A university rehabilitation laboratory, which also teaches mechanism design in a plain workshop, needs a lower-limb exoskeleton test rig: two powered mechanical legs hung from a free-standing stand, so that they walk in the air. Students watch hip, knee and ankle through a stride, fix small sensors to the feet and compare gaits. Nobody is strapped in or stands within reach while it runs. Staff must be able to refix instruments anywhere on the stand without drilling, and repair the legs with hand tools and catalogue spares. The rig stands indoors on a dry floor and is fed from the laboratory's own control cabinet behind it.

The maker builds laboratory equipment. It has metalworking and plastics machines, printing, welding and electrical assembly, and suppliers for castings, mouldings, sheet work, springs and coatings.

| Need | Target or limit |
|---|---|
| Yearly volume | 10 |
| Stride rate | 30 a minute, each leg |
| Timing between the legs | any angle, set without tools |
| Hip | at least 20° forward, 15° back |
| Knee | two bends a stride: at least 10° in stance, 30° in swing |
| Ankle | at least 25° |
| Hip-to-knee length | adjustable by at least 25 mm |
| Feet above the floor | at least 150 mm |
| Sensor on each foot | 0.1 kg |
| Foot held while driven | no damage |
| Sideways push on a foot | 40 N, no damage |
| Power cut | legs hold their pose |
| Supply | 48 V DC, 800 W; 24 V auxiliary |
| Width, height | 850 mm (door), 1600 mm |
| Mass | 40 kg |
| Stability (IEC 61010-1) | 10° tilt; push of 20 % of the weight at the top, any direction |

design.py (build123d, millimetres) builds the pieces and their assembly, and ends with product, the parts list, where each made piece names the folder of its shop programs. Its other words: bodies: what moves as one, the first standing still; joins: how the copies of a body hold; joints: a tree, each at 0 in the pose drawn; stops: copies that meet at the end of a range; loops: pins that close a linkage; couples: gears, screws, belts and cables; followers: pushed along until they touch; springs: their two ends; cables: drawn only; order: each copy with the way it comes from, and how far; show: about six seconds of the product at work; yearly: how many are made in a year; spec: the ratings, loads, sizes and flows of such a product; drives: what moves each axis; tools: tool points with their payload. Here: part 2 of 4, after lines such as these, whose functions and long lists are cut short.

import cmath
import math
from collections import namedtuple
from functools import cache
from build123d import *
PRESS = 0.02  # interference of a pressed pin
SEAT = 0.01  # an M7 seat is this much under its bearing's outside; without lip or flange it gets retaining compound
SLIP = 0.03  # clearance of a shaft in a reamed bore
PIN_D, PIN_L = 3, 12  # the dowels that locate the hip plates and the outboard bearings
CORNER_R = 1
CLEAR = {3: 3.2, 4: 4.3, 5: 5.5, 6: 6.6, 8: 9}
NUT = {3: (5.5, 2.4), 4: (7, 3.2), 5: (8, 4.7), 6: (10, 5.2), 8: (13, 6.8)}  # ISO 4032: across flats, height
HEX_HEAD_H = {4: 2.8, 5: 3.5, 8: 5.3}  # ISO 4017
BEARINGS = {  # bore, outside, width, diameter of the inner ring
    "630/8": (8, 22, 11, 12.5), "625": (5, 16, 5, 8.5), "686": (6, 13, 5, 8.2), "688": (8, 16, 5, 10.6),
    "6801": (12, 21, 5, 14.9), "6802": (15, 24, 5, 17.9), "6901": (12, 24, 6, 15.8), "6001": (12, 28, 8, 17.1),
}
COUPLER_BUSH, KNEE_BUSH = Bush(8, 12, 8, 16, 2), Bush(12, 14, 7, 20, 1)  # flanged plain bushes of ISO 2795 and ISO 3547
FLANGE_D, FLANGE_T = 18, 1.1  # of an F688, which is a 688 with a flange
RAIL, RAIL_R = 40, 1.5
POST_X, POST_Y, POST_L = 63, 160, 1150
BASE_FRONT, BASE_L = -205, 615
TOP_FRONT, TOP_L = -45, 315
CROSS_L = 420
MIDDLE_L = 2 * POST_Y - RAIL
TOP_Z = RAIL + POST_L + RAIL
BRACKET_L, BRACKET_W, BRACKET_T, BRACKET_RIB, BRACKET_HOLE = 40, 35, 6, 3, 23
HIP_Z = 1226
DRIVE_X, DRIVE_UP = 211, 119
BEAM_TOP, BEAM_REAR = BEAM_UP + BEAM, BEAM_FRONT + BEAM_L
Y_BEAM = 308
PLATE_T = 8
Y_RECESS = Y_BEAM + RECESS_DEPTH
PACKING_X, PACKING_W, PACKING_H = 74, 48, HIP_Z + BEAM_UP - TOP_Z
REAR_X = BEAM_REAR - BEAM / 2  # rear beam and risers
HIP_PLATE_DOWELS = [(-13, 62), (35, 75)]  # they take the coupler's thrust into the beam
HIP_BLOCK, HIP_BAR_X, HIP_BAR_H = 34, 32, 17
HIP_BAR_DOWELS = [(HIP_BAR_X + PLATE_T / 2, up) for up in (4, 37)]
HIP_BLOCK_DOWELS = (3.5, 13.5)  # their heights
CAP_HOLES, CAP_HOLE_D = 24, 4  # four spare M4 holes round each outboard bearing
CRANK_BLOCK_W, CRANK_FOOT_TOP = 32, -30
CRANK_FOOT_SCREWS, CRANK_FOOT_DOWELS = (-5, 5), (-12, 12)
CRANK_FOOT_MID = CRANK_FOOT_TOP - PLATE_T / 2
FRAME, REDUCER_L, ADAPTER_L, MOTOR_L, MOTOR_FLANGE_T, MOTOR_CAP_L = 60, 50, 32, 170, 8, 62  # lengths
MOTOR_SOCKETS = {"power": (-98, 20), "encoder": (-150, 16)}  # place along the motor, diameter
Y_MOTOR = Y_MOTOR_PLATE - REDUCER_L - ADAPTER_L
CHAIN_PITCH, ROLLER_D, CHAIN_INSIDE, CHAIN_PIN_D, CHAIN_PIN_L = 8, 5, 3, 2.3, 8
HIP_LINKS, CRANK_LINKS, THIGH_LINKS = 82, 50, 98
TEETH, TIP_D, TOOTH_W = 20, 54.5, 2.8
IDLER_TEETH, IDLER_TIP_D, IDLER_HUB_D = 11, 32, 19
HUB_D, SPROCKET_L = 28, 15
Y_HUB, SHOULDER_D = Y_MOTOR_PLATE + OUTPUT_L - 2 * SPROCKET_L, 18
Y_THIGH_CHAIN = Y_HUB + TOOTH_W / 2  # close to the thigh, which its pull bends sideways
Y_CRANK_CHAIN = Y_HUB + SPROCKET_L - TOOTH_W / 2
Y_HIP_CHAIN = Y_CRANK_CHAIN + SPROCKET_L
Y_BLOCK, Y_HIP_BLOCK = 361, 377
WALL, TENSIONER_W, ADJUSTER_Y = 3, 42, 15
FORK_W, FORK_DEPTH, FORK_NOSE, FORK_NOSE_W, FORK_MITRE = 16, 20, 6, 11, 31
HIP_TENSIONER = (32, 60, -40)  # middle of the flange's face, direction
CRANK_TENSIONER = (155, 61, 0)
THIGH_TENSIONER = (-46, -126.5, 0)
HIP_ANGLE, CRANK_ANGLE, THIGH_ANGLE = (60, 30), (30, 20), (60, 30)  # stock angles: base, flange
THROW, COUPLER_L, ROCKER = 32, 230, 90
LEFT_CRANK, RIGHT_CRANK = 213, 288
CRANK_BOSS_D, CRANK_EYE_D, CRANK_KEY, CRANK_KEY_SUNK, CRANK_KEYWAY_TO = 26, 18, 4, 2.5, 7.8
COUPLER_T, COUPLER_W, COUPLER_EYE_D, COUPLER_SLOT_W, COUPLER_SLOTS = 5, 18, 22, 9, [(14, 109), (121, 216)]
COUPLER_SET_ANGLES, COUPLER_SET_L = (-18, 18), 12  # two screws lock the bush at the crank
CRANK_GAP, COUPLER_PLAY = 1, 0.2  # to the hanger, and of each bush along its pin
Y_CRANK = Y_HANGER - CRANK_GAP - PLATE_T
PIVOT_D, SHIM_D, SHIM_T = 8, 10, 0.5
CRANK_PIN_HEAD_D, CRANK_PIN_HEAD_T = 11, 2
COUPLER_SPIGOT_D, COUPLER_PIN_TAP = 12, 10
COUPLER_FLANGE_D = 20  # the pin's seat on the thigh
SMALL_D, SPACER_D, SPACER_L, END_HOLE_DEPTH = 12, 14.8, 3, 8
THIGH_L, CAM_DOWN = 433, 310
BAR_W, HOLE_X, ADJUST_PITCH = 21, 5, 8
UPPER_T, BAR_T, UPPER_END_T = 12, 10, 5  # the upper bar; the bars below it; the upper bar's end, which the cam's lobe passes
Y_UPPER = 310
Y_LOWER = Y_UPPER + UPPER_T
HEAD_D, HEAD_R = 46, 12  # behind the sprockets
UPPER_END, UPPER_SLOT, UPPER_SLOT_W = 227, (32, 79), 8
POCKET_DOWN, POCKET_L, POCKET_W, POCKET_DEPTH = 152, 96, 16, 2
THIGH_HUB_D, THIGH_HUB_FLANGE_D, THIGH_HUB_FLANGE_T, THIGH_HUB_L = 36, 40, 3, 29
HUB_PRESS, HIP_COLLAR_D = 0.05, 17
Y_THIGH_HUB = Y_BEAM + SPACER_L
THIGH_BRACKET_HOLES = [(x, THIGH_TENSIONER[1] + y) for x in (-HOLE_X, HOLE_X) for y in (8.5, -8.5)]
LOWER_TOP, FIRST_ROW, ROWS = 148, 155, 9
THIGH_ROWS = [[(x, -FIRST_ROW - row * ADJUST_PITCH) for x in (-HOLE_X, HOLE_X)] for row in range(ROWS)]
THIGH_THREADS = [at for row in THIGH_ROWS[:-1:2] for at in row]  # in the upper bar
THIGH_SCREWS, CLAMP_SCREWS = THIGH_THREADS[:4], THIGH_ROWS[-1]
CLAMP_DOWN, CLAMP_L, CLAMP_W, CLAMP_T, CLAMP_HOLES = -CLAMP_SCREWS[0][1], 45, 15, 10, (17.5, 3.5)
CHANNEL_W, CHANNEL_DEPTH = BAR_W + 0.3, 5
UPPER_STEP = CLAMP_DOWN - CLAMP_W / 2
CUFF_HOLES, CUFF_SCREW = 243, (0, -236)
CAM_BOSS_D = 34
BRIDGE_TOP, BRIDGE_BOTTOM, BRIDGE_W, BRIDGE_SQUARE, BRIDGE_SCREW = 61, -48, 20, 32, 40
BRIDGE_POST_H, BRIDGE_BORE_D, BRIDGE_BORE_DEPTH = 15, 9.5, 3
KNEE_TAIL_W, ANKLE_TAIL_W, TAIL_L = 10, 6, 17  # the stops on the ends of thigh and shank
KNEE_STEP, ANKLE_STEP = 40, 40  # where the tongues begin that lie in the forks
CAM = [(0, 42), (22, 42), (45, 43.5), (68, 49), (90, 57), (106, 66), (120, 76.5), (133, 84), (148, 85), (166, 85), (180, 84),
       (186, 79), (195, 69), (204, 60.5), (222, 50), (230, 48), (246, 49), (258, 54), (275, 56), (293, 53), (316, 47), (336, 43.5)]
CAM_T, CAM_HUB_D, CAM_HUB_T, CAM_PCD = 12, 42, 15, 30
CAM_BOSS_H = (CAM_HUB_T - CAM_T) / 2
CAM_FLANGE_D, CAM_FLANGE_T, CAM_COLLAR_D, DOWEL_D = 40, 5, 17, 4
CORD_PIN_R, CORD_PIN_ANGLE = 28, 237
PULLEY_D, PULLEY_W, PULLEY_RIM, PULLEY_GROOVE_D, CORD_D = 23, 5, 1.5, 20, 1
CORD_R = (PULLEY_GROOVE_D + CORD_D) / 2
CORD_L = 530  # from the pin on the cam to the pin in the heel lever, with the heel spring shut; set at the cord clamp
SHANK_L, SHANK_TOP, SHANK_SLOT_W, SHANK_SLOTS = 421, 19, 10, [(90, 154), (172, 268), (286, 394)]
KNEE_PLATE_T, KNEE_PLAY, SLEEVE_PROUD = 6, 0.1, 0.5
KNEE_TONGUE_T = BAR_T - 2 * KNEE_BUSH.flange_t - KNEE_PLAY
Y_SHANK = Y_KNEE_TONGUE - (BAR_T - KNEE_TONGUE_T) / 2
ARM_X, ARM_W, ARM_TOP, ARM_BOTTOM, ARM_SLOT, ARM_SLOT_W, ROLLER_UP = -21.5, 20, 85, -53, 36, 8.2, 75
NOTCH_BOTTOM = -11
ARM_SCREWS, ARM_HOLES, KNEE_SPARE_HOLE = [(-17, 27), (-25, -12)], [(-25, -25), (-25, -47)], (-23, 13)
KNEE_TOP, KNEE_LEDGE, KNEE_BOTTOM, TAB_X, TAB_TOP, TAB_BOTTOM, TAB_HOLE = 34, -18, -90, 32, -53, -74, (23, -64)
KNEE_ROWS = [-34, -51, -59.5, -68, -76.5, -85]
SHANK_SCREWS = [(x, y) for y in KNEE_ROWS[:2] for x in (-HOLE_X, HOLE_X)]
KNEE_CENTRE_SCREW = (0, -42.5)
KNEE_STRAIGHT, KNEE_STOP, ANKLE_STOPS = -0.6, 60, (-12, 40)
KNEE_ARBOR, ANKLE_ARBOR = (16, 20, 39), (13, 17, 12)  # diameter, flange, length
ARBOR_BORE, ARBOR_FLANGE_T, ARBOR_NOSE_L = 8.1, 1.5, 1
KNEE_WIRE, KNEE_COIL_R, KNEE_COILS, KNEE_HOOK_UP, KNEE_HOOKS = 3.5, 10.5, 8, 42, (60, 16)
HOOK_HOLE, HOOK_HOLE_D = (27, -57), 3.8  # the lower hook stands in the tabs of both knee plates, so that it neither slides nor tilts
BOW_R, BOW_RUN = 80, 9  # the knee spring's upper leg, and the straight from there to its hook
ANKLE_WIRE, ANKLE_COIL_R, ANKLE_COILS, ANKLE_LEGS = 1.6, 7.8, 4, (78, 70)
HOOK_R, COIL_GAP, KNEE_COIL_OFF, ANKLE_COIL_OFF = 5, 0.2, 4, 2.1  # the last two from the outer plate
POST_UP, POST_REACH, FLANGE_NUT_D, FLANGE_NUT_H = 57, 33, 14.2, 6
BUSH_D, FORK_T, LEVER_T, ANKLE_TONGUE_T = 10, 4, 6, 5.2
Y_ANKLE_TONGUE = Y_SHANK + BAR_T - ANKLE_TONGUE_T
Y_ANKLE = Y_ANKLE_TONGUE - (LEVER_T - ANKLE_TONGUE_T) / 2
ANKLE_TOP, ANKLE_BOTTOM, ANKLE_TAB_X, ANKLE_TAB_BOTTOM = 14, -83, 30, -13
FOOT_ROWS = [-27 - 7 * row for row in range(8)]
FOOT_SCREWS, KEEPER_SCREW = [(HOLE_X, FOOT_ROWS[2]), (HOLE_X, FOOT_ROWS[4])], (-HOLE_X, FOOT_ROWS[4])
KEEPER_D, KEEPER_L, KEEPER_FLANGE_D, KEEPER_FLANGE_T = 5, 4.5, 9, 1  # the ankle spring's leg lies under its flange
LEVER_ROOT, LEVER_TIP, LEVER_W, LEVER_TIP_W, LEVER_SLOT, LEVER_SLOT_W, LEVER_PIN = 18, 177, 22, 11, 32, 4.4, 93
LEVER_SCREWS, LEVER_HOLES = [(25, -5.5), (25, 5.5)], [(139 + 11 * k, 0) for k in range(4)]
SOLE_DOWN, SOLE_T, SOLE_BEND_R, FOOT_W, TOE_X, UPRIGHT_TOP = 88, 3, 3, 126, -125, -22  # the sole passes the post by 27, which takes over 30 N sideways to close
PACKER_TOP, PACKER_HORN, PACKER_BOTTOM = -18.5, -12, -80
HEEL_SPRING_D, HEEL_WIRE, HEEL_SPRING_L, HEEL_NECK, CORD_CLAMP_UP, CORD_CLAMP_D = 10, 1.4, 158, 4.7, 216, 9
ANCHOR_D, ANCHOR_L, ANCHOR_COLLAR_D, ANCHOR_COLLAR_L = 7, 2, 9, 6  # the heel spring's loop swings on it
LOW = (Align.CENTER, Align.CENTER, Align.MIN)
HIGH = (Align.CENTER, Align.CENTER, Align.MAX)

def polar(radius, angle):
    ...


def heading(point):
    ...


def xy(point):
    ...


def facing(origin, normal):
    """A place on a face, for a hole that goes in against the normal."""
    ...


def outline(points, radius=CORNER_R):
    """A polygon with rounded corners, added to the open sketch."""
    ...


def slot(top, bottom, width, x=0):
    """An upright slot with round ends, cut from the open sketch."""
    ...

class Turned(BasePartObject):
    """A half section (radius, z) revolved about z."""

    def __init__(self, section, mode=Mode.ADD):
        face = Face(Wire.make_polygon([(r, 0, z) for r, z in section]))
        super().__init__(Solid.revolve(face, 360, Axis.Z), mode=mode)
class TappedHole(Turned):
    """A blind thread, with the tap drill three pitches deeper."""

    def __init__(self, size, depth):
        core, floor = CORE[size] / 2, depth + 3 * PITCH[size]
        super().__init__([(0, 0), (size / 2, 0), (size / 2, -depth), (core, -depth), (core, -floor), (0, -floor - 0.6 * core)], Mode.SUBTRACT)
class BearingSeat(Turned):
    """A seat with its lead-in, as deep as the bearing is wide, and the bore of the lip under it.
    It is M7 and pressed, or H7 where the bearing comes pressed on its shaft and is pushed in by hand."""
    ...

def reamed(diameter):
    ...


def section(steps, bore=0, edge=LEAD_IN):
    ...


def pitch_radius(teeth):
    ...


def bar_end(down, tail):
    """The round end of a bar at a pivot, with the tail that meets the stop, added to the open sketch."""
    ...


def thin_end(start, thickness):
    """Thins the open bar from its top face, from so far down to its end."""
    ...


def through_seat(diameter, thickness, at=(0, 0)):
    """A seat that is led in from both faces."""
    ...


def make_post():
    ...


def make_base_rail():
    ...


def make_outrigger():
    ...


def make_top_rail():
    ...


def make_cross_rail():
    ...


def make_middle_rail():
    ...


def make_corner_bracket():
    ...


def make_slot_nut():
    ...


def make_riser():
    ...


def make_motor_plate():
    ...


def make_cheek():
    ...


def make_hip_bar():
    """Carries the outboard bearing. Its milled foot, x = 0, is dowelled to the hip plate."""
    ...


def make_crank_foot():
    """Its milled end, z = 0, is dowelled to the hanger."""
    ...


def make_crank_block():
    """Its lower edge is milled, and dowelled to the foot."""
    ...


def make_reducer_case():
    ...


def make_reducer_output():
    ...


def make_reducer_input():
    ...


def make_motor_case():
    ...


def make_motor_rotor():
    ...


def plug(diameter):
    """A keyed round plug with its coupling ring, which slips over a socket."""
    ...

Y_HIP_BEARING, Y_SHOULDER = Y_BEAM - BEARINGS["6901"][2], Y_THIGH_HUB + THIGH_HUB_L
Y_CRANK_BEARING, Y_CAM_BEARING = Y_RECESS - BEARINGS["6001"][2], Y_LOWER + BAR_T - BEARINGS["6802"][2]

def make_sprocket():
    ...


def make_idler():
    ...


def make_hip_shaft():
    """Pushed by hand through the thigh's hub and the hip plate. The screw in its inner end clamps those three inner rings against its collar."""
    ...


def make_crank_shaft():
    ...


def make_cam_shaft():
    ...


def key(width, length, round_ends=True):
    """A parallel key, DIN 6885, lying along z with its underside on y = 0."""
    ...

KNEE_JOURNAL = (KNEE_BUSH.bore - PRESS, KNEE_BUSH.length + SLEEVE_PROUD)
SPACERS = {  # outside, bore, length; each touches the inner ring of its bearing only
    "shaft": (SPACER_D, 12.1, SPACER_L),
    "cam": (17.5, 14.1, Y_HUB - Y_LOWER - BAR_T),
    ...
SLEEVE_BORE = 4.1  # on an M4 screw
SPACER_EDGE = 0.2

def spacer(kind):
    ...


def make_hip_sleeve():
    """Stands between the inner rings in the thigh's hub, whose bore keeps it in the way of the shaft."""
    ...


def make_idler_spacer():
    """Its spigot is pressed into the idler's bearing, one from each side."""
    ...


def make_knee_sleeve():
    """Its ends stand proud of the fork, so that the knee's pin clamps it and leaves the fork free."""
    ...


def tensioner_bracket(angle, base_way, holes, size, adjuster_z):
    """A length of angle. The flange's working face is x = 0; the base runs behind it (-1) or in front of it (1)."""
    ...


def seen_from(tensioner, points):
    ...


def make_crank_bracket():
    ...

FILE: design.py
def make_thigh_bracket():
    return tensioner_bracket(THIGH_ANGLE, 1, seen_from(THIGH_TENSIONER, THIGH_BRACKET_HOLES), 4, Y_THIGH_CHAIN - Y_LOWER)


def make_idler_fork():
    """A length of channel with mitred ends. The idler's screw goes into the lower cheek, where a thin nut locks it."""
    half = [(-FORK_DEPTH, FORK_NOSE_W / 2 + (FORK_DEPTH + FORK_NOSE) * math.tan(math.radians(FORK_MITRE))), (FORK_NOSE, FORK_NOSE_W / 2)]
    with BuildPart() as part:
        with BuildSketch():
            Polygon(*[(x, -y) for x, y in half], *half[::-1], align=None)
        extrude(amount=FORK_W / 2, both=True)
        with Locations((WALL - FORK_DEPTH, 0)):
            Box(TENSIONER_W, 2 * TENSIONER_W, FORK_W - 2 * WALL, align=(Align.MIN, Align.CENTER, Align.CENTER), mode=Mode.SUBTRACT)
        Hole(4 / 2)
        with Locations((0, 0, FORK_W / 2)):
            Hole(4.1 / 2, WALL)
        with Locations(*[facing((-FORK_DEPTH, way * ADJUSTER_Y, 0), (-1, 0, 0)) for way in (-1, 1)]):
            Hole(CLEAR[4] / 2, WALL)
    return part.part


# ================================================================ Crank and coupler
PIN_JOURNAL = (PIVOT_D - SLIP, COUPLER_BUSH.length + COUPLER_PLAY)  # the washer on its end leaves the bush free
Y_PIN = Y_CRANK - PIN_JOURNAL[1]
CRANK_PIN_STEPS = [PIN_JOURNAL, (PIVOT_D + PRESS, PLATE_T - CRANK_PIN_HEAD_T), (CRANK_PIN_HEAD_D, CRANK_PIN_HEAD_T)]
COUPLER_PIN_STEPS = [PIN_JOURNAL, (COUPLER_FLANGE_D, Y_UPPER - Y_CRANK), (COUPLER_SPIGOT_D - SLIP, UPPER_T - SHIM_T)]
COUPLER_SET_AXES = [facing((0, COUPLER_L, COUPLER_T / 2), (*xy(polar(1, angle)), 0)) for angle in COUPLER_SET_ANGLES]
PIN_EDGE = 0.3


def make_crank():
    lean = math.degrees(math.asin((CRANK_BOSS_D - CRANK_EYE_D) / 2 / THROW))
    boss, eye = polar(CRANK_BOSS_D / 2, -lean), polar(CRANK_EYE_D / 2, -lean) - 1j * THROW
    with BuildPart() as part:
        with BuildSketch():
            with BuildLine():
                ThreePointArc(xy(boss), (0, CRANK_BOSS_D / 2), xy(-boss.conjugate()))
                Line(xy(-boss.conjugate()), xy(-eye.conjugate()))
                ThreePointArc(xy(-eye.conjugate()), (0, -THROW - CRANK_EYE_D / 2), xy(eye))
                Line(xy(eye), xy(boss))
            make_face()
        extrude(amount=PLATE_T)
        with Locations((0, 0, PLATE_T)):
            reamed(SMALL_D)
        with Locations((0, -THROW, PLATE_T)):
            CounterBoreHole(PIVOT_D / 2, (CRANK_PIN_HEAD_D + 0.5) / 2, CRANK_PIN_HEAD_T)
        Box(CRANK_KEY, CRANK_KEYWAY_TO, PLATE_T, align=(Align.CENTER, Align.MIN, Align.MIN), mode=Mode.SUBTRACT)
        with Locations(facing((0, CRANK_BOSS_D / 2, PLATE_T / 2), (0, 1, 0))):
            Hole(4 / 2, (CRANK_BOSS_D - SMALL_D) / 2)
    return part.part


def make_crank_pin():
    """Pressed in from behind, up to its head."""
    with BuildPart() as part:
        Turned(section(CRANK_PIN_STEPS, 5, PIN_EDGE))
    return part.part


def make_coupler():
    with BuildPart() as part:
        with BuildSketch():
            Rectangle(COUPLER_W, COUPLER_L, align=(Align.CENTER, Align.MIN))
            with Locations((0, 0), (0, COUPLER_L)):
                Circle(COUPLER_EYE_D / 2)
            for start, end in COUPLER_SLOTS:
                slot(end, start, COUPLER_SLOT_W)
        extrude(amount=COUPLER_T)
        for along in (0, COUPLER_L):
            through_seat(COUPLER_BUSH.outside, COUPLER_T, (0, along))
        with Locations(*[axis * Pos(0, 0, COUPLER_EYE_D / 2) for axis in COUPLER_SET_AXES]):
            Hole(3 / 2, COUPLER_EYE_D / 3)
    return part.part


def make_coupler_pin():
    with BuildPart() as part:
        Turned(section(COUPLER_PIN_STEPS, edge=PIN_EDGE))
        with Locations(facing((0, 0, 0), (0, 0, -1))):
            TappedHole(5, END_HOLE_DEPTH)
        with Locations((0, 0, sum(length for _, length in COUPLER_PIN_STEPS))):
            TappedHole(8, COUPLER_PIN_TAP)
    return part.part


# ================================================================ Thigh
THIGH_HUB_STEPS = [(THIGH_HUB_D + HUB_PRESS, Y_LOWER - Y_THIGH_HUB), (THIGH_HUB_FLANGE_D, THIGH_HUB_FLANGE_T), (THIGH_HUB_D, Y_SHOULDER - Y_LOWER - THIGH_HUB_FLANGE_T)]
BRIDGE_SCREWS = [(0, BRIDGE_SCREW), (0, -BRIDGE_SCREW)]
BRIDGE_POST_L = Y_BLOCK - Y_LOWER - BAR_T


def make_upper_thigh_bar():
    """Its pocketed inner face is on top."""
    with BuildPart() as part:
        with BuildSketch() as shape:
            Circle(HEAD_D / 2)
            Rectangle(BAR_W, UPPER_END, align=(Align.CENTER, Align.MAX))
            fillet([v for v in shape.vertices() if -HEAD_D < v.Y < -1], HEAD_R)
            fillet(shape.vertices().group_by(Axis.Y)[0], CORNER_R)
            slot(-UPPER_SLOT[0], -UPPER_SLOT[1], UPPER_SLOT_W)
        extrude(amount=UPPER_T)
        thin_end(UPPER_STEP, UPPER_END_T)
        with BuildSketch(Plane.XY.offset(UPPER_T)):
            with Locations((0, -POCKET_DOWN)):
                SlotOverall(POCKET_L, POCKET_W, rotation=90)
        extrude(amount=-POCKET_DEPTH, mode=Mode.SUBTRACT)
        through_seat(THIGH_HUB_D, UPPER_T)
        with Locations((0, -ROCKER, UPPER_T)):
            reamed(COUPLER_SPIGOT_D)
        with Locations(*THIGH_BRACKET_HOLES, *THIGH_THREADS):
            Hole(4 / 2)
        with Locations(*CLAMP_SCREWS):
            Hole(CLEAR[4] / 2)
    return part.part


def make_thigh_hub():
    """Its inner seat is ground to H7, and closes to M7 when the hub is pressed into the bar."""
    with BuildPart() as part:
        Turned(section(THIGH_HUB_STEPS))
        with Locations(facing((0, 0, 0), (0, 0, -1))):
            BearingSeat("6001", THIGH_HUB_L / 2, pressed=False)
        with Locations((0, 0, THIGH_HUB_L)):
            BearingSeat("6001", THIGH_HUB_L / 2)
    return part.part


def make_lower_thigh_bar():
    """Its inner face is on top."""
    with BuildPart() as part:
        with BuildSketch() as shape:
            with Locations((0, -LOWER_TOP)):
                Rectangle(BAR_W, THIGH_L - LOWER_TOP, align=(Align.CENTER, Align.MAX))
            fillet(shape.vertices().group_by(Axis.Y)[-1], CORNER_R)
            with Locations((0, -CAM_DOWN)):
                Circle(CAM_BOSS_D / 2)
            bar_end(THIGH_L, KNEE_TAIL_W)
        extrude(amount=BAR_T)
        thin_end(THIGH_L - KNEE_STEP, KNEE_TONGUE_T)
        with Locations((0, -THIGH_L, KNEE_TONGUE_T)):
            reamed(KNEE_BUSH.bore)
        with Locations(facing((0, -CAM_DOWN, 0), (0, 0, -1))):
            BearingSeat("6802", BAR_T)
        with Locations(*[at for row in THIGH_ROWS for at in row], CUFF_SCREW):
            Hole(CLEAR[4] / 2)
        with Locations((-HOLE_X, -CUFF_HOLES), (HOLE_X, -CUFF_HOLES)):
            Hole(CLEAR[5] / 2)
        with Locations(*[(x, y - CAM_DOWN) for x, y in BRIDGE_SCREWS]):
            Hole(5 / 2)
    return part.part


def make_thigh_clamp():
    """Straddles the lower bar and draws it against the upper one; its ears take a cuff. The channel is on top."""
    with BuildPart() as part:
        Box(CLAMP_L, CLAMP_W, CLAMP_T, align=LOW)
        with Locations((0, 0, CLAMP_T)):
            Box(CHANNEL_W, CLAMP_W, CHANNEL_DEPTH, align=HIGH, mode=Mode.SUBTRACT)
        with GridLocations(2 * HOLE_X, 0, 2, 1):
            Hole(4 / 2)
        with GridLocations(2 * CLAMP_HOLES[0], 2 * CLAMP_HOLES[1], 2, 2):
            Hole(3 / 2)
    return part.part


def make_cam_bridge():
    stem, half = BRIDGE_W / 2, BRIDGE_SQUARE / 2
    right = [(stem, BRIDGE_BOTTOM), (stem, -half), (half, -half), (half, half), (stem, half), (stem, BRIDGE_TOP)]
    with BuildPart() as part:
        with BuildSketch():
            outline([*right, *[(-x, y) for x, y in right[::-1]]])
        extrude(amount=PLATE_T)
        with Locations((0, 0, PLATE_T)):
            BearingSeat("6801", PLATE_T)
        with GridLocations(CAP_HOLES, CAP_HOLES, 2, 2):
            Hole(CAP_HOLE_D / 2)
        with Locations(*[facing((x, y, 0), (0, 0, -1)) for x, y in BRIDGE_SCREWS]):
            CounterBoreHole(CLEAR[5] / 2, BRIDGE_BORE_D / 2, BRIDGE_BORE_DEPTH)
    return part.part


def make_bridge_post():
    with BuildPart() as part:
        Box(BRIDGE_W, BRIDGE_POST_H, BRIDGE_POST_L, align=LOW)
        Hole(CLEAR[5] / 2)
    return part.part


def cam_curve():
    return Spline(*[xy(polar(radius, angle)) for angle, radius in CAM], periodic=True)


def make_cam():
    """Its hub stands out on both faces, so that one cam serves either leg."""
    with BuildPart() as part:
        with BuildSketch(Plane.XY.offset(CAM_BOSS_H)):
            with BuildLine():
                cam_curve()
            make_face()
        extrude(amount=CAM_T)
        Cylinder(CAM_HUB_D / 2, CAM_HUB_T, align=LOW)
        Hole(SMALL_D / 2)
        with PolarLocations(CAM_PCD / 2, 4, 45):
            Hole(CLEAR[5] / 2)
        with Locations((0, CAM_PCD / 2)):  # timing dowel
            Hole(DOWEL_D / 2)
        with Locations(xy(polar(CORD_PIN_R, CORD_PIN_ANGLE))):
            Hole(5 / 2)
    return part.part


def make_cord_pulley():
    with BuildPart() as part:
        Turned(section([(PULLEY_D, PULLEY_RIM), (PULLEY_GROOVE_D, PULLEY_W - 2 * PULLEY_RIM), (PULLEY_D, PULLEY_RIM)], edge=0))
        with Locations((0, 0, PULLEY_W)):
            reamed(BEARINGS["688"][1] - SEAT)
    return part.part


# ================================================================ Shank
def make_knee_plate():
    half, front = BAR_W / 2, ARM_X - ARM_W / 2
    with BuildPart() as part:
        with BuildSketch():
            outline([(front, KNEE_TOP), (front, KNEE_LEDGE), (-half, KNEE_LEDGE), (-half, KNEE_BOTTOM), (half, KNEE_BOTTOM),
                     (half, TAB_BOTTOM), (TAB_X, TAB_BOTTOM), (TAB_X, TAB_TOP), (half, TAB_TOP), (half, KNEE_TOP)])
        extrude(amount=KNEE_PLATE_T)
        through_seat(KNEE_BUSH.outside, KNEE_PLATE_T)
        with Locations(*[(x, y) for y in KNEE_ROWS for x in (-HOLE_X, HOLE_X)], *ARM_SCREWS, KNEE_SPARE_HOLE):
            Hole(CLEAR[4] / 2)
        with Locations(TAB_HOLE, KNEE_CENTRE_SCREW):
            Hole(CLEAR[5] / 2)
        with Locations(HOOK_HOLE):
            Hole(HOOK_HOLE_D / 2)
    return part.part


def make_follower_arm():
    """Its rear edge stops the knee when straight, and the notch in it stops the thigh's tail at full bend."""
    front, rear, depth = ARM_X - ARM_W / 2, ARM_X + ARM_W / 2, TAIL_L + 2
    flank = [xy(complex(-KNEE_TAIL_W / 2, -along) * polar(1, -KNEE_STOP)) for along in (TAIL_L / 2, depth)]
    with BuildPart() as part:
        with BuildSketch():
            outline([(front, ARM_BOTTOM), (rear, ARM_BOTTOM), (rear, ARM_TOP), (front, ARM_TOP)])
            Polygon(*flank, (flank[1][0], NOTCH_BOTTOM), (rear + 1, -depth), align=None, mode=Mode.SUBTRACT)
            with Locations((ARM_X, ARM_SLOT - ARM_SLOT_W / 2)):
                RectangleRounded(ARM_SLOT_W, ROLLER_UP - ARM_SLOT + ARM_SLOT_W + 1, 3 * CORNER_R, align=(Align.CENTER, Align.MIN), mode=Mode.SUBTRACT)
        extrude(amount=BAR_T)
        with Locations(*ARM_SCREWS, *ARM_HOLES):
            Hole(CLEAR[4] / 2)
    return part.part


def make_shank_bar():
    """Its inner face is on top."""
    with BuildPart() as part:
        with BuildSketch() as shape:
            with Locations((0, -SHANK_TOP)):
                Rectangle(BAR_W, SHANK_L - SHANK_TOP, align=(Align.CENTER, Align.MAX))
            fillet(shape.vertices().group_by(Axis.Y)[-1], CORNER_R)
            bar_end(SHANK_L, ANKLE_TAIL_W)
            for top, bottom in SHANK_SLOTS:
                slot(-top, -bottom, SHANK_SLOT_W)
        extrude(amount=BAR_T)
        thin_end(SHANK_L - ANKLE_STEP, ANKLE_TONGUE_T)
        with Locations((0, -SHANK_L, ANKLE_TONGUE_T)):
            reamed(BUSH_D)
        with Locations(*SHANK_SCREWS):
            Hole(CLEAR[4] / 2)
        with Locations(KNEE_CENTRE_SCREW):
            Hole(5 / 2)
    return part.part


def arbor_steps(diameter, flange, length):
    """Its nose bears on the knee's sleeve, or at the ankle on the bearing's inner ring only."""
    return [(SHIM_D, ARBOR_NOSE_L), (diameter, length - ARBOR_NOSE_L - ARBOR_FLANGE_T), (flange, ARBOR_FLANGE_T)]


def arbor(sizes):
    with BuildPart() as part:
        Turned(section(arbor_steps(*sizes), ARBOR_BORE, PIN_EDGE))
    return part.part


def make_knee_arbor():
    return arbor(KNEE_ARBOR)


def make_ankle_arbor():
    return arbor(ANKLE_ARBOR)


# ================================================================ Foot
KEEPER_STEPS = [(KEEPER_D, KEEPER_L - KEEPER_FLANGE_T), (KEEPER_FLANGE_D, KEEPER_FLANGE_T)]
ANCHOR_STEPS = [(ANCHOR_D, ANCHOR_L), (ANCHOR_COLLAR_D, ANCHOR_COLLAR_L)]
Y_ANCHOR = Y_ANKLE - ANCHOR_COLLAR_L - ANCHOR_L
Y_HEEL_SPRING = Y_ANCHOR + ANCHOR_L / 2


def make_spring_keeper():
    with BuildPart() as part:
        Turned(section(KEEPER_STEPS, CLEAR[3], SPACER_EDGE))
    return part.part

def make_spring_anchor():
    with BuildPart() as part:
        Turned(section(ANCHOR_STEPS, SLEEVE_BORE, SPACER_EDGE))
    return part.part


def make_ankle_plate():
    half = BAR_W / 2
    with BuildPart() as part:
        with BuildSketch():
            outline([(-half, ANKLE_TOP), (-half, ANKLE_BOTTOM), (half, ANKLE_BOTTOM), (half, ANKLE_TAB_BOTTOM), (ANKLE_TAB_X, ANKLE_TAB_BOTTOM), (ANKLE_TAB_X, ANKLE_TOP)])
        extrude(amount=FORK_T)
        through_seat(BEARINGS["688"][1] - SEAT, FORK_T)
        with Locations(*LEVER_SCREWS):
            Hole(CLEAR[4] / 2)
        with Locations(*[(x, y) for y in FOOT_ROWS for x in (-HOLE_X, HOLE_X)]):
            Hole(CLEAR[3] / 2)
    return part.part


def make_heel_lever():
    """The bevel at its root meets the shank when the toes are right down."""
    stop = math.radians(ANKLE_STOPS[1])
    bevel = [((BAR_W / 2 + LEVER_W / 2 * math.sin(stop)) / math.cos(stop), LEVER_W / 2), (LEVER_ROOT, (LEVER_ROOT * math.cos(stop) - BAR_W / 2) / math.sin(stop))]
    with BuildPart() as part:
        with BuildSketch():
            outline([*bevel, (LEVER_ROOT, -LEVER_W / 2), (LEVER_TIP, -LEVER_TIP_W / 2), (LEVER_TIP, LEVER_TIP_W / 2)])
        extrude(amount=LEVER_T)
        with BuildSketch():
            SlotCenterPoint(((LEVER_SLOT + LEVER_PIN) / 2, 0), (LEVER_PIN, 0), LEVER_SLOT_W)
        extrude(amount=LEVER_T, mode=Mode.SUBTRACT)
        with Locations(*LEVER_SCREWS):
            Hole(CLEAR[4] / 2)
        with Locations(*LEVER_HOLES):
            Hole(CLEAR[3] / 2)
    return part.part


def make_foot_packer():
    """Fills the fork beside the foot plate; its horn meets the shank's tail when the toes are right up."""
    half, stop = BAR_W / 2, math.radians(-ANKLE_STOPS[0])
    horn = [((ANKLE_TAIL_W / 2 - y * math.sin(stop)) / math.cos(stop), y) for y in (PACKER_HORN, PACKER_TOP)]
    with BuildPart() as part:
        with BuildSketch():
            outline([(-half, PACKER_TOP), (-half, PACKER_BOTTOM), (half, PACKER_BOTTOM), (half, PACKER_HORN), *horn])
        extrude(amount=LEVER_T - SOLE_T)
        with Locations(*FOOT_SCREWS, KEEPER_SCREW):
            Hole(CLEAR[3] / 2)
    return part.part


def make_right_foot_plate():
    """The sole lies on z = 0, and the upright stands on its outer edge, y = 0."""
    bend, top = SOLE_BEND_R + SOLE_T, SOLE_DOWN + UPRIGHT_TOP
    with BuildPart() as part:
        with BuildSketch() as shape:
            with Locations((0, -bend)):
                Rectangle(BAR_W, FOOT_W - bend, align=(Align.CENTER, Align.MAX))
            with Locations((TOE_X, 0)):
                Rectangle(BAR_W, FOOT_W, align=(Align.CENTER, Align.MAX))
            with Locations((TOE_X / 2, -FOOT_W / 2)):
                Rectangle(-TOE_X, BAR_W)
            fillet([v for v in shape.vertices() if abs(v.Y + bend) > 0.01], CORNER_R)
        extrude(amount=SOLE_T)
        with BuildSketch(Plane.YZ):
            with Locations((-bend, bend)):
                Circle(bend)
                Circle(SOLE_BEND_R, mode=Mode.SUBTRACT)
                Rectangle(bend, bend, align=(Align.MIN, Align.MAX), mode=Mode.INTERSECT)
            with Locations((0, bend)):
                Rectangle(SOLE_T, top - bend, align=(Align.MAX, Align.MIN))
        extrude(amount=BAR_W / 2, both=True)
        with Locations(*[facing((x, 0, SOLE_DOWN + y), (0, 1, 0)) for x, y in (*FOOT_SCREWS, KEEPER_SCREW)]):
            Hole(CLEAR[3] / 2)
    return part.part


def make_left_foot_plate():
    return mirror(make_right_foot_plate(), Plane.XZ)


HEEL_LOOP_R = (HEEL_SPRING_D - HEEL_WIRE) / 2
HEEL_LOOPS = (0, HEEL_SPRING_L + 2 * HEEL_NECK)  # centres, from the pin


def make_heel_spring():
    """Close wound, with a cross-over loop at each end; it stands along y on the anchor in the heel lever."""
    with BuildPart() as part:
        with BuildSketch(Plane((0, HEEL_NECK, 0), z_dir=(0, 1, 0))):
            Circle(HEEL_SPRING_D / 2)
            Circle(HEEL_SPRING_D / 2 - HEEL_WIRE, mode=Mode.SUBTRACT)
        extrude(amount=HEEL_SPRING_L)
        with Locations(*[(0, HEEL_NECK + y) for y in (HEEL_WIRE / 2, HEEL_SPRING_L - HEEL_WIRE / 2)]):
            Cylinder(HEEL_WIRE / 2 - 0.01, 2 * HEEL_LOOP_R, rotation=(0, 90, 0))
        with Locations(*[(0, y) for y in HEEL_LOOPS]):
            Torus(HEEL_LOOP_R, HEEL_WIRE / 2 - 0.01)
    return part.part


def make_cord_clamp():
    with BuildPart() as part:
        with Locations(facing((-4, 0, 0), (1, 0, 0))):
            Turned(section([(CORD_CLAMP_D, 8), (4, 0.5), (7, 2)]))
        with Locations(facing((0, 0, 0), (0, 1, 0))):
            Hole(1.25)
    return part.part


# ================================================================ Standard parts
def screw(size, length, head="cap"):
    """ISO 4762 (cap), 7380 (button), 7045 (pan), 10642 (sunk), 4017 (hex) or 4026 (set)."""
    r, tip = size / 2, min(0.12 * size, 0.6)
    across = {3: 5.5, 4: 7, 5: 8.5, 6: 10, 8: 13}[size] / 2
    top, socket = {"cap": (size, 0.8), "button": (0.55 * size, 0.62), "pan": (3.7, 0), "sunk": (0, 0.62), "hex": (HEX_HEAD_H.get(size), 0), "set": (0, 0.5)}[head]
    crown = {
        "cap": [(r, 0), (across, 0), (across, 0.9 * top), (0.9 * across, top)],
        "button": [(r, 0), (0.95 * size, 0), (0.95 * size, 0.15 * top), (0.85 * size, 0.45 * top), (0.65 * size, 0.8 * top), (0.39 * size, top)],
        "pan": [(r, 0), (4.75, 0), (4.75, 1.6), (4.1, 2.8), (2.85, top)],
        "sunk": [(r, -0.62 * size), (1.12 * size, 0)],
    }.get(head, [(r, 0)])
    with BuildPart() as part:
        Turned([(0, -length), (r - tip, -length), (r, tip - length), *crown, (0, crown[-1][1])])
        if head == "hex":
            add(hexagon(NUT[size][0], top))
        else:
            with BuildSketch(Plane.XY.offset(top)):
                if socket:
                    RegularPolygon(socket * size / 2, 6, major_radius=False)
                else:
                    Rectangle(4.8, 1)
                    Rectangle(1, 4.8)
            extrude(amount=-0.5 * size if head in ("cap", "set") else -0.35 * size, mode=Mode.SUBTRACT)
    return part.part


def wood_screw(size, length, head_d):
    """Countersunk, with a cross recess."""
    r = size / 2
    with BuildPart() as part:
        Turned([(0, -length), (0.25, -length), (r, 1.2 * size - length), (r, r - head_d / 2), (head_d / 2, 0), (0, 0)])
        with BuildSketch():
            Rectangle(size, 1)
            Rectangle(1, size)
        extrude(amount=-0.4 * size, mode=Mode.SUBTRACT)
    return part.part


def hexagon(flats, height):
    bevel, corner = 0.06 * flats, flats * 0.58
    with BuildPart() as part:
        with BuildSketch():
            RegularPolygon(flats / 2, 6, major_radius=False)
        extrude(amount=height)
        Turned([(0, 0), (flats / 2 - 0.05, 0), (corner, bevel), (corner, height - bevel), (flats / 2 - 0.05, height), (0, height)], Mode.INTERSECT)
    return part.part


def nut(size, height=None, insert=0):
    """ISO 4032; ISO 4035 with its height; ISO 10511 with the height of its nylon insert."""
    flats, full = NUT[size]
    with BuildPart() as part:
        add(hexagon(flats, height or full))
        if insert:
            Turned([(0, full), (0.47 * flats, full), (0.4 * flats, full + insert), (0, full + insert)])
        Hole(size / 2)
    return part.part


def flange_nut():
    """ISO 4161, M6."""
    with BuildPart() as part:
        add(hexagon(NUT[6][0], FLANGE_NUT_H))
        Turned([(0, 0), (FLANGE_NUT_D / 2, 0), (FLANGE_NUT_D / 2, 1.1), (4, 2.2), (0, 2.2)])
        Hole(6 / 2)
    return part.part


def ring(bore, outside, width, edge=0):
    with BuildPart() as part:
        Turned(section([(outside, width)], bore, edge))
    return part.part


def inner_ring(number):
    bore, _, width, shoulder = BEARINGS[number]
    with BuildPart() as part:
        Cylinder(shoulder / 2, width, align=LOW)
        with Locations((0, 0, width), facing((0, 0, 0), (0, 0, -1))):
            CounterSinkHole(bore / 2, bore / 2 + 0.2, counter_sink_angle=90)
    return part.part


def outer_ring(number):
    _, outside, width, shoulder = BEARINGS[number]
    return ring(shoulder + 0.08, outside, width, 0.3)


def flanged_ring():
    """The outer ring of an F688, with its flange on top."""
    _, outside, width, shoulder = BEARINGS["688"]
    with BuildPart() as part:
        Turned(section([(outside, width - FLANGE_T), (FLANGE_D, FLANGE_T)], shoulder + 0.08, 0.2))
    return part.part


def plain_bush(bush):
    """Its flange stands on z = 0."""
    with BuildPart() as part:
        Turned(section([(bush.flange_d, bush.flange_t), (bush.outside + SLIP, bush.length - bush.flange_t)], bush.bore, SPACER_EDGE))
    return part.part


PIN_THREAD_L = 11


def shoulder_screw(length):
    """ISO 7379, shoulder 8, thread M6."""
    with BuildPart() as part:
        with Locations((0, 0, -length - PIN_THREAD_L)):
            Turned(section([(6, PIN_THREAD_L), (PIVOT_D - PRESS, length), (13, 5.5)]))
        with BuildSketch(Plane.XY.offset(5.5)):
            RegularPolygon(2, 6, major_radius=False)
        extrude(amount=-3.3, mode=Mode.SUBTRACT)
    return part.part


# ================================================================ How a leg stands and moves
def frame(point, angle=0):
    return Pos(*xy(point)) * Rot(0, 0, angle)


def solve(function, low, high):
    """Where a rising function passes zero."""
    for _ in range(24):
        middle = (low + high) / 2
        low, high = (low, middle) if function(middle) > 0 else (middle, high)
    return middle


def chain_path(wheels):
    """Runs and wraps of a chain, counter-clockwise round wheels (centre, teeth); an idler outside the loop has negative teeth.
    For each wheel: the ends of the run that leaves it, the next wheel's centre and teeth, and the wrap on that wheel in pitches."""
    radii = [math.copysign(pitch_radius(abs(teeth)), teeth) for _, teeth in wheels]
    after = lambda k: (k + 1) % len(wheels)
    gaps = [wheels[after(k)][0] - centre for k, (centre, _) in enumerate(wheels)]
    ways = [heading(gap) - math.degrees(math.asin((radii[after(k)] - radii[k]) / abs(gap))) for k, gap in enumerate(gaps)]
    path = []
    for k, way in enumerate(ways):
        centre, teeth = wheels[after(k)]
        wrap = (ways[after(k)] - way) * math.copysign(1, teeth) % 360 * abs(teeth) / 360
        path.append((wheels[k][0] + polar(radii[k], way - 90), centre + polar(radii[after(k)], way - 90), centre, teeth, wrap))
    return path


def idler_place(tensioner, wheels, links):
    """Where the adjusting screws must put the idler to take up a loop of so many links."""
    x, y, way = tensioner
    place = lambda travel: complex(x, y) + polar(travel, way)
    slack = lambda travel: sum(abs(b - a) / CHAIN_PITCH + wrap for a, b, _, _, wrap in chain_path(wheels(place(travel)))) - links
    return place(solve(slack, FORK_DEPTH, 2.5 * FORK_DEPTH))


def lay_chain(wheels, gap):
    """The pins of a chain whose first wheel has a tooth gap at that angle, and the angle of a gap on each further wheel."""
    path = chain_path(wheels)
    along = (gap - heading(path[0][0] - wheels[0][0])) * wheels[0][1] / 360 % 1
    pins, gaps = [], []
    for start, end, centre, teeth, wrap in path:
        run = abs(end - start) / CHAIN_PITCH
        while along < run:
            pins.append(start + (end - start) * along / run)
            along += 1
        along -= run
        gaps.append(heading(end - centre) + along * 360 / teeth)
        while along < wrap:
            pins.append(centre + (end - centre) * polar(1, along * 360 / teeth))
            along += 1
        along -= wrap
    return pins, gaps


def nearest_gap(gap, wanted):
    step = 360 / TEETH
    return gap + step * round((wanted - gap) / step)


HIP, CRANK, DRIVE, CAM_AXIS, KNEE = 0j, complex(DRIVE_X, 0), complex(DRIVE_X, DRIVE_UP), complex(0, -CAM_DOWN), complex(0, -THIGH_L)
crank_wheels = lambda idler: [(CRANK, TEETH), (DRIVE, TEETH), (idler, -IDLER_TEETH)]
hip_wheels = lambda idler: [(DRIVE, TEETH), (idler, -IDLER_TEETH), (HIP, TEETH)]
thigh_wheels = lambda idler: [(HIP, TEETH), (idler, -IDLER_TEETH), (CAM_AXIS, TEETH)]
HIP_IDLER = idler_place(HIP_TENSIONER, hip_wheels, HIP_LINKS)
CRANK_IDLER = idler_place(CRANK_TENSIONER, crank_wheels, CRANK_LINKS)
THIGH_IDLER = idler_place(THIGH_TENSIONER, thigh_wheels, THIGH_LINKS)
DRIVE_TIMING, CAM_TIMING = 126, -123  # keys of the drive shaft and the cam shaft, ahead of the crank
CAM_POINTS = [complex(p.X, p.Y) for p in cam_curve().positions([k / 720 for k in range(720)])]


def thigh_angle(crank):
    pin = CRANK + polar(THROW, crank)
    return heading(pin) - math.degrees(math.acos((ROCKER**2 + abs(pin) ** 2 - COUPLER_L**2) / (2 * ROCKER * abs(pin)))) + 90


def knee_angle(cam):
    """The bend at which the roller touches the cam, whose angle is taken from the thigh."""
    roller = lambda bend: (KNEE + complex(ARM_X, ROLLER_UP) * polar(1, bend) - CAM_AXIS) / polar(1, cam)
    gap = lambda centre: min(abs(centre - p) for p in CAM_POINTS) - BEARINGS["630/8"][1] / 2
    bend = KNEE_STOP
    while (room := gap(roller(bend))) > 0.005:
        bend -= math.degrees(room / abs(complex(ARM_X, ROLLER_UP)))
    return bend


def cord(cam, knee, ankle):
    """The cord's length from the pin on the cam, round the knee pulley, to the heel lever; and the directions of its two runs, from the thigh."""
    eye = CAM_AXIS - KNEE + polar(CORD_PIN_R, CORD_PIN_ANGLE + cam)
    heel = (-1j * SHANK_L + polar(LEVER_PIN, ankle)) * polar(1, knee)
    leave = [heading(p) + way * math.degrees(math.acos(CORD_R / abs(p))) for p, way in ((eye, 1), (heel, -1))]
    length = sum(math.sqrt(abs(p) ** 2 - CORD_R**2) for p in (eye, heel)) + CORD_R * math.radians((leave[1] - leave[0]) % 360)
    return length, leave[0] + 90, leave[1] - 90


def tangent(radius, point, offset, way):
    """The direction of a straight wire that runs clockwise onto (-1) or off (1) a coil about the origin and passes a point by offset on its left."""
    return heading(way * point) - way * math.degrees(math.asin((radius + offset) / abs(point)))


# A torsion spring, wound clockwise from its lower leg to its upper one: away from z = 0 (rise 1) or toward it (rise -1).
# ways, legs and hooks are those of the lower and the upper leg; the upper one first curves on through so many degrees of bow.
Coil = namedtuple("Coil", "wire radius coils rise ways legs hooks bow")


def coil_turns(coil):
    return coil.coils + (coil.ways[0] - coil.ways[1]) % 360 / 360


def bowed(angle):
    """The end of a bow that starts at the origin along x."""
    return polar(BOW_R, 90 - angle) - 1j * BOW_R


def spring_legs(coil):
    """Root, start of the straight, corner and tip of each leg."""
    heights, legs = (0, (coil.wire + COIL_GAP) * coil_turns(coil))[::coil.rise], []
    for z, way, length, hook, sign, bow in zip(heights, coil.ways, coil.legs, coil.hooks, (-1, 1), (0, coil.bow)):
        root = polar(coil.radius, way + 90)
        start = root + bowed(bow) * polar(1, way)
        corner = start + polar(sign * length, way - bow)
        legs.append([Vector(*xy(p), height) for p, height in ((root, z), (start, z), (corner, z), (corner, z - hook))])
    return legs


def torsion_spring(coil):
    """The wire's section swept along the coil, about half a turn at a time, and along both legs."""
    wire, pitch, count, legs = coil.wire, coil.rise * (coil.wire + COIL_GAP), 2 * coil.coils, spring_legs(coil)
    turn, first = coil_turns(coil) / count, legs[0][0].Z
    helix = Edge.make_helix(abs(pitch), abs(pitch) * turn, coil.radius, normal=(0, 0, coil.rise), lefthand=coil.rise > 0)
    arc = Solid.sweep(Face(Wire.make_circle(wire / 2, Plane(helix @ 0, helix @ 0, (helix @ 0).cross(Vector(0, 0, 1))))), helix, is_frenet=True)
    runs = [Pos(0, 0, first + k * pitch * turn) * Rot(0, 0, coil.ways[0] + 90 - heading(complex((helix @ 0).X, (helix @ 0).Y)) - 360 * k * turn) * arc for k in range(count)]
    for (root, start, corner, tip), way, sign in zip(legs, coil.ways, (-1, 1)):
        along = Vector(xy(polar(sign, way)))
        bow = [Edge.make_tangent_arc(root, along, start)] if start != root else []
        path = Wire(bow + (FilletPolyline(start, corner, tip, radius=HOOK_R).edges() if tip != corner else [Edge.make_line(start, tip)]))
        runs.append(Solid.sweep(Face(Wire.make_circle(wire / 2, Plane(root, (root.X, root.Y, 0), along))), path))
    caps = [run.faces().filter_by(GeomType.PLANE).sort_by_distance(tip)[0] for run, (*_, tip) in zip(runs[-2:], legs)]
    with BuildPart() as part:
        add(Solid(Shell([face for run in runs for face in run.faces() if face.geom_type != GeomType.PLANE] + caps)), clean=False)
    return part.part


class Leg:
    """The places of one leg's links. side is 1 for the left leg (toward -y) and -1 for the right."""

    def __init__(self, name, side, crank):
        self.name, self.side, thigh = name, side, thigh_angle(crank)
        self.crank_chain, (drive, crank_idler, _) = lay_chain(crank_wheels(CRANK_IDLER), crank + 180)
        drive = nearest_gap(drive, crank + DRIVE_TIMING)
        self.hip_chain, (hip_idler, hip, _) = lay_chain(hip_wheels(HIP_IDLER), drive)
        self.thigh_chain, (thigh_idler, cam, _) = lay_chain(thigh_wheels(THIGH_IDLER), hip - thigh)
        self.cam_angle = nearest_gap(cam, crank + CAM_TIMING - thigh) - 90
        self.knee_angle = knee_angle(self.cam_angle)
        self.ankle_angle = ankle = round(solve(lambda angle: CORD_L - cord(self.cam_angle, self.knee_angle, angle)[0], *ANKLE_STOPS), 1)
        _, self.upper_run, self.lower_run = cord(self.cam_angle, self.knee_angle, ankle)
        self.pelvis = pelvis = Plane((0, 0, HIP_Z), x_dir=(1, 0, 0), z_dir=(0, -1, 0)).location
        self.motor = pelvis * frame(DRIVE)
        self.drive = pelvis * frame(DRIVE, drive - 90)
        self.hanger = pelvis * frame(CRANK)
        self.crank = pelvis * frame(CRANK, crank + 90)
        self.crank_pin = self.crank * Pos(0, -THROW)
        self.hip_shaft = pelvis * frame(HIP, hip - 90)
        self.thigh = pelvis * frame(HIP, thigh)
        self.coupler_pin = self.thigh * Pos(0, -ROCKER)
        pin = polar(ROCKER, thigh - 90)
        self.coupler = pelvis * frame(pin, heading(CRANK + polar(THROW, crank) - pin) - 90)
        self.bridge = self.thigh * frame(CAM_AXIS)
        self.cam = self.thigh * frame(CAM_AXIS, self.cam_angle)
        self.eye = self.cam * frame(polar(CORD_PIN_R, CORD_PIN_ANGLE), self.upper_run + 90 - self.cam_angle)
        self.shank = self.thigh * frame(KNEE, self.knee_angle)
        self.roller = self.shank * Pos(ARM_X, ROLLER_UP)
        self.spring_post = self.shank * Pos(0, POST_UP - SHANK_L)
        self.foot = self.shank * frame(-1j * SHANK_L, ankle)
        self.heel = self.foot * frame(LEVER_PIN + 0j, self.lower_run - 90 - self.knee_angle - ankle)
        # hip, crank and thigh tensioner: bracket, fork, idler, and the chain's plane
        self.tensioners = [(link * frame(complex(x, y), way), link * frame(idler, way), link * frame(idler, gap - 90), plane) for link, (x, y, way), idler, gap, plane in (
            (pelvis, HIP_TENSIONER, HIP_IDLER, hip_idler, Y_HIP_CHAIN), (pelvis, CRANK_TENSIONER, CRANK_IDLER, crank_idler, Y_CRANK_CHAIN),
            (self.thigh, THIGH_TENSIONER, THIGH_IDLER, thigh_idler, Y_THIGH_CHAIN))]

    def flat(self, link, y, thickness=0, at=(0, 0)):
        """For a plate that lies the same way up on both legs, with its inner face at y."""
        return link * Pos(*at, y if self.side > 0 else -y - thickness)

    def outward(self, link, y, at=(0, 0), turn=(0, 180, 0)):
        """For a piece whose z points away from the rig's middle."""
        return self.flat(link, y, 0, at) * (Rot(*turn) if self.side < 0 else Rot())

    def inward(self, link, y, at=(0, 0)):
        return self.outward(link, y, at) * Rot(0, 180, 0)

    def point(self, link, y, at=(0, 0)):
        return [round(v, 3) for v in self.flat(link, y, 0, at).position]

    def way(self, link, angle):
        return [round(v, 5) for v in (link * frame(polar(1, angle))).position - link.position]

    def copies(self, name, *picks):
        """The names of this leg's copies of a piece."""
        each = EACH.get(name, 1)
        return [f"{name}-{each * (self.side < 0) + k + 1}" for k in picks or range(each)]

    def copy(self, name, pick=0):
        return self.copies(name, pick)[0]

    def handed(self, name):
        return f"{self.name.title()} {name}-1"

    def knee_spring(self):
        """Hooked through the knee plates' tabs and behind the thigh. The leg that is loaded more, the upper one, lies next to the plate."""
        lower, upper = complex(*HOOK_HOLE) - (HOOK_HOLE_D - KNEE_WIRE) / 2, complex((BAR_W + KNEE_WIRE) / 2, KNEE_HOOK_UP) / polar(1, self.knee_angle)
        hook = lambda bow: 1j * KNEE_COIL_R + bowed(bow) + polar(BOW_RUN, -bow)
        bow = solve(lambda angle: abs(hook(angle)) - abs(upper), 0, 90)
        ways = tangent(KNEE_COIL_R, lower, 0, -1), heading(upper) - heading(hook(bow))
        return Coil(KNEE_WIRE, KNEE_COIL_R, KNEE_COILS, -1, ways, (math.sqrt(abs(lower) ** 2 - KNEE_COIL_R**2), BOW_RUN), KNEE_HOOKS, bow)

    def ankle_spring(self):
        """It bears on the keeper of the foot and on the post in the shank."""
        posts = (complex(*KEEPER_SCREW), KEEPER_D / 2), (1j * POST_UP / polar(1, self.ankle_angle), 6 / 2)
        ways = [tangent(ANKLE_COIL_R, post, radius + ANKLE_WIRE / 2, way) for (post, radius), way in zip(posts, (-1, 1))]
        return Coil(ANKLE_WIRE, ANKLE_COIL_R, ANKLE_COILS, 1, ways, ANKLE_LEGS, (0, 0), 0)


LEFT, RIGHT = LEGS = Leg("left", 1, LEFT_CRANK), Leg("right", -1, RIGHT_CRANK)


def make_left_knee_spring():
    return torsion_spring(LEFT.knee_spring())


def make_right_knee_spring():
    return mirror(torsion_spring(RIGHT.knee_spring()), Plane.XY)


def make_left_ankle_spring():
    return torsion_spring(LEFT.ankle_spring())


def make_right_ankle_spring():
    return mirror(torsion_spring(RIGHT.ankle_spring()), Plane.XY)


# ================================================================ Places on the stand
def in_corner(origin, first, second):
    return Plane(origin, x_dir=first, z_dir=Vector(first).cross(Vector(second))).location


FRONT, REAR, UP, DOWN = (-1, 0, 0), (1, 0, 0), (0, 0, 1), (0, 0, -1)
SIDES = (-1, 1)
BASE_REAR, TOP_REAR, HALF = BASE_FRONT + BASE_L, TOP_FRONT + TOP_L, RAIL / 2
BRACKETS = [place for s in SIDES for place in (
    in_corner((BASE_REAR, s * (POST_Y - HALF), HALF), FRONT, (0, -s, 0)),
    in_corner((POST_X - HALF, s * POST_Y, RAIL), FRONT, UP),
    in_corner((POST_X + HALF, s * POST_Y, RAIL), REAR, UP),
    in_corner((POST_X + HALF, s * POST_Y, TOP_Z - RAIL), REAR, DOWN),
    in_corner((TOP_REAR, s * (POST_Y - HALF), TOP_Z - HALF), FRONT, (0, -s, 0)),
    in_corner((POST_X, s * (POST_Y - HALF), TOP_Z - RAIL), (0, -s, 0), DOWN),
    in_corner((POST_X, s * (POST_Y + HALF), RAIL), (0, s, 0), UP))]
BRACKET_SEATS = [place * Plane(origin, x_dir=along, z_dir=normal).location for place in BRACKETS
                 for origin, along, normal in (((BRACKET_HOLE, 0, 0), (1, 0, 0), (0, 1, 0)), ((0, BRACKET_HOLE, 0), (0, 1, 0), (1, 0, 0)))]
PELVIS_SEATS = [Pos(x, s * POST_Y, TOP_Z) for x in (PACKING_X, REAR_X) for s in SIDES]
DECK_Z = HIP_Z + BEAM_TOP
PLUG_D = {kind: d for kind, (_, d) in MOTOR_SOCKETS.items()}
CABLE_D = {"power": 10, "encoder": 7}
CABLE_WAYS = {  # (x, z) behind the pelvis
    ("left", "power"): [(300, 1375), (346, 1329), (406, 1266)], ("left", "encoder"): [(325, 1331), (365, 1279), (428, 1220)],
    ("right", "encoder"): [(354, 1337), (431, 1273), (505, 1215)], ("right", "power"): [(367, 1328), (450, 1242), (526, 1168)],
}
CABLE_END_X = 950  # where the plugs for the control cabinet lie

Y_BAR_OUT, Y_FORK_OUT, Y_ANKLE_OUT = Y_LOWER + BAR_T, Y_SHANK + BAR_T + KNEE_PLATE_T, Y_ANKLE + LEVER_T + FORK_T
Y_FORK_IN, Y_ANKLE_IN = Y_SHANK - KNEE_PLATE_T, Y_ANKLE - FORK_T
Y_KNEE_ARBOR, Y_ANKLE_ARBOR, Y_ANKLE_COLLAR = Y_BAR_OUT + KNEE_JOURNAL[1], Y_ANKLE_OUT + FLANGE_T, Y_ANKLE_IN - FLANGE_T
Y_KNEE_COIL, Y_ANKLE_COIL = Y_FORK_OUT + KNEE_COIL_OFF, Y_ANKLE_OUT + ANKLE_COIL_OFF
Y_CLAMP, Y_CRANK_END = Y_BAR_OUT - CHANNEL_DEPTH, Y_BLOCK + BEARINGS["6801"][2]
WASHER_T = {4: 0.8, 5: 1, 6: 1.6, 8: 1.6}


def sprockets(g):
    """Two on the drive shaft, two on the hip shaft, and those of crank and cam. Only the thigh chain's have their teeth next to the shoulder."""
    first, second = Y_HUB + SPROCKET_L, Y_HUB + 2 * SPROCKET_L
    return [g.inward(g.drive, first), g.inward(g.drive, second), g.outward(g.hip_shaft, Y_HUB), g.inward(g.hip_shaft, second), g.inward(g.crank, first), g.outward(g.cam, Y_HUB)]


def dowels(g):
    """Two each, half in and half out: in the hip block, the hip bar, the crank block, the crank foot and the side beam."""
    joints = [g.flat(g.pelvis, Y_HIP_BLOCK + PLATE_T / 2, 0, (HIP_BAR_X, up)) * Rot(0, 90, 0) for up in HIP_BLOCK_DOWELS]
    joints += [g.flat(g.pelvis, Y_BEAM, 0, at) for at in HIP_BAR_DOWELS]
    joints += [g.flat(g.hanger, Y_BLOCK + PLATE_T / 2, 0, (x, CRANK_FOOT_TOP)) * Rot(90, 0, 0) for x in CRANK_FOOT_DOWELS]
    joints += [g.flat(g.hanger, Y_RECESS, 0, (x, CRANK_FOOT_MID)) for x in CRANK_FOOT_DOWELS]
    joints += [g.flat(g.pelvis, Y_BEAM, 0, at) for at in HIP_PLATE_DOWELS]
    return [joint * Pos(0, 0, -PIN_L / 2) for joint in joints]


def main_bearings(g):
    """The 6001 bearings, which take the coupler's thrust: one in the hanger, two in the thigh hub."""
    width = BEARINGS["6001"][2]
    return [g.flat(link, y, width) for link, y in ((g.hanger, Y_CRANK_BEARING), (g.pelvis, Y_THIGH_HUB), (g.pelvis, Y_SHOULDER - width))]


def shaft_bearings(g):
    """The 6801 bearings: in the crank block and in the cam bridge."""
    return [g.flat(link, Y_BLOCK, BEARINGS["6801"][2]) for link in (g.hanger, g.bridge)]


def knee_bushes(g):
    """In the inner plate and in the outer, with their flanges toward the tongue."""
    return [g.inward(g.shank, Y_SHANK + KNEE_BUSH.flange_t), g.outward(g.shank, Y_SHANK + BAR_T - KNEE_BUSH.flange_t)]


def fork_bearings(g):
    """The F688 bearings of the ankle: in the inner plate and in the outer."""
    return [g.inward(g.foot, Y_ANKLE_TONGUE - SHIM_T), g.outward(g.foot, Y_ANKLE_TONGUE + ANKLE_TONGUE_T + SHIM_T)]


def adjusters(g):
    """Each tensioner's two screw axes, z toward the idler: on the fork's back, and on the flange's face."""
    return [[g.flat(link, plane) * facing((x, way * ADJUSTER_Y, 0), (1, 0, 0)) for link, x in ((fork, -FORK_DEPTH), (bracket, 0))]
            for bracket, fork, _, plane in g.tensioners for way in (-1, 1)]


def socket(g, kind):
    return g.outward(g.motor, Y_MOTOR) * facing((0, FRAME / 2, MOTOR_SOCKETS[kind][0]), (0, 1, 0))


def cable_end(g, kind):
    return facing((CABLE_END_X, socket(g, kind).position.Y, PLUG_D[kind] / 2), FRONT)


if __name__ == "__main__":
    post, base_rail, top_rail, cross_rail, bracket, slot_nut = make_post(), make_base_rail(), make_top_rail(), make_cross_rail(), make_corner_bracket(), make_slot_nut()
    riser, motor_plate, cheek, hip_bar, crank_foot, crank_block = make_riser(), make_motor_plate(), make_cheek(), make_hip_bar(), make_crank_foot(), make_crank_block()
    reducer_case, reducer_output, reducer_input, motor_case, motor_rotor = make_reducer_case(), make_reducer_output(), make_reducer_input(), make_motor_case(), make_motor_rotor()
    sprocket, idler, idler_fork, crank_bracket, thigh_bracket = make_sprocket(), make_idler(), make_idler_fork(), make_crank_bracket(), make_thigh_bracket()
    hip_shaft, crank_shaft, cam_shaft, crank, crank_pin, coupler, coupler_pin = make_hip_shaft(), make_crank_shaft(), make_cam_shaft(), make_crank(), make_crank_pin(), make_coupler(), make_coupler_pin()
    upper_bar, lower_bar, thigh_hub, thigh_clamp, cam_bridge, bridge_post = make_upper_thigh_bar(), make_lower_thigh_bar(), make_thigh_hub(), make_thigh_clamp(), make_cam_bridge(), make_bridge_post()
    cam, cord_pulley, knee_plate, follower_arm, shank_bar, knee_arbor, ankle_arbor = make_cam(), make_cord_pulley(), make_knee_plate(), make_follower_arm(), make_shank_bar(), make_knee_arbor(), make_ankle_arbor()
    ankle_plate, heel_lever, foot_packer, heel_spring, cord_clamp = make_ankle_plate(), make_heel_lever(), make_foot_packer(), make_heel_spring(), make_cord_clamp()
    hip_sleeve, idler_spacer, spring_keeper, spring_anchor, knee_sleeve = make_hip_sleeve(), make_idler_spacer(), make_spring_keeper(), make_spring_anchor(), make_knee_sleeve()
    spacers = {kind: spacer(kind) for kind in SPACERS}
    inner, outer = ({number: part(number) for number in BEARINGS} for part in (inner_ring, outer_ring))
    plugs = {kind: plug(d) for kind, d in PLUG_D.items()}

    screw, nut, flange_nut, flanged_ring, ring, key, shoulder_screw, plain_bush = map(cache, (screw, nut, flange_nut, flanged_ring, ring, key, shoulder_screw, plain_bush))
    along_x, along_y = Rot(0, 90, 0), Rot(-90, 0, 0)
    about_x = (180, 0, 0)
    assembly = Compound(children=[
        *[Pos(BASE_FRONT, s * POST_Y, HALF) * along_x * base_rail for s in SIDES],  # Base rail
        *[Pos(x + HALF, -CROSS_L / 2, z) * along_y * cross_rail for x, z in ((BASE_REAR, HALF), (TOP_REAR, TOP_Z - HALF))],  # Cross rail
        *[Pos(POST_X, s * POST_Y, RAIL) * post for s in SIDES],  # Post
        *[Pos(TOP_FRONT, s * POST_Y, TOP_Z - HALF) * along_x * top_rail for s in SIDES],  # Top rail
        Pos(POST_X, -MIDDLE_L / 2, TOP_Z - HALF) * along_y * make_middle_rail(),  # Middle rail-1
        *[facing((POST_X, s * (POST_Y + HALF), HALF), (0, s, 0)) * make_outrigger() for s in SIDES],  # Outrigger
        *[place * bracket for place in BRACKETS],  # Corner bracket
        *[place * slot_nut for place in BRACKET_SEATS + PELVIS_SEATS],  # Slot nut
        *[place * Pos(0, 0, BRACKET_T) * screw(8, 16) for place in BRACKET_SEATS],  # Bracket screw
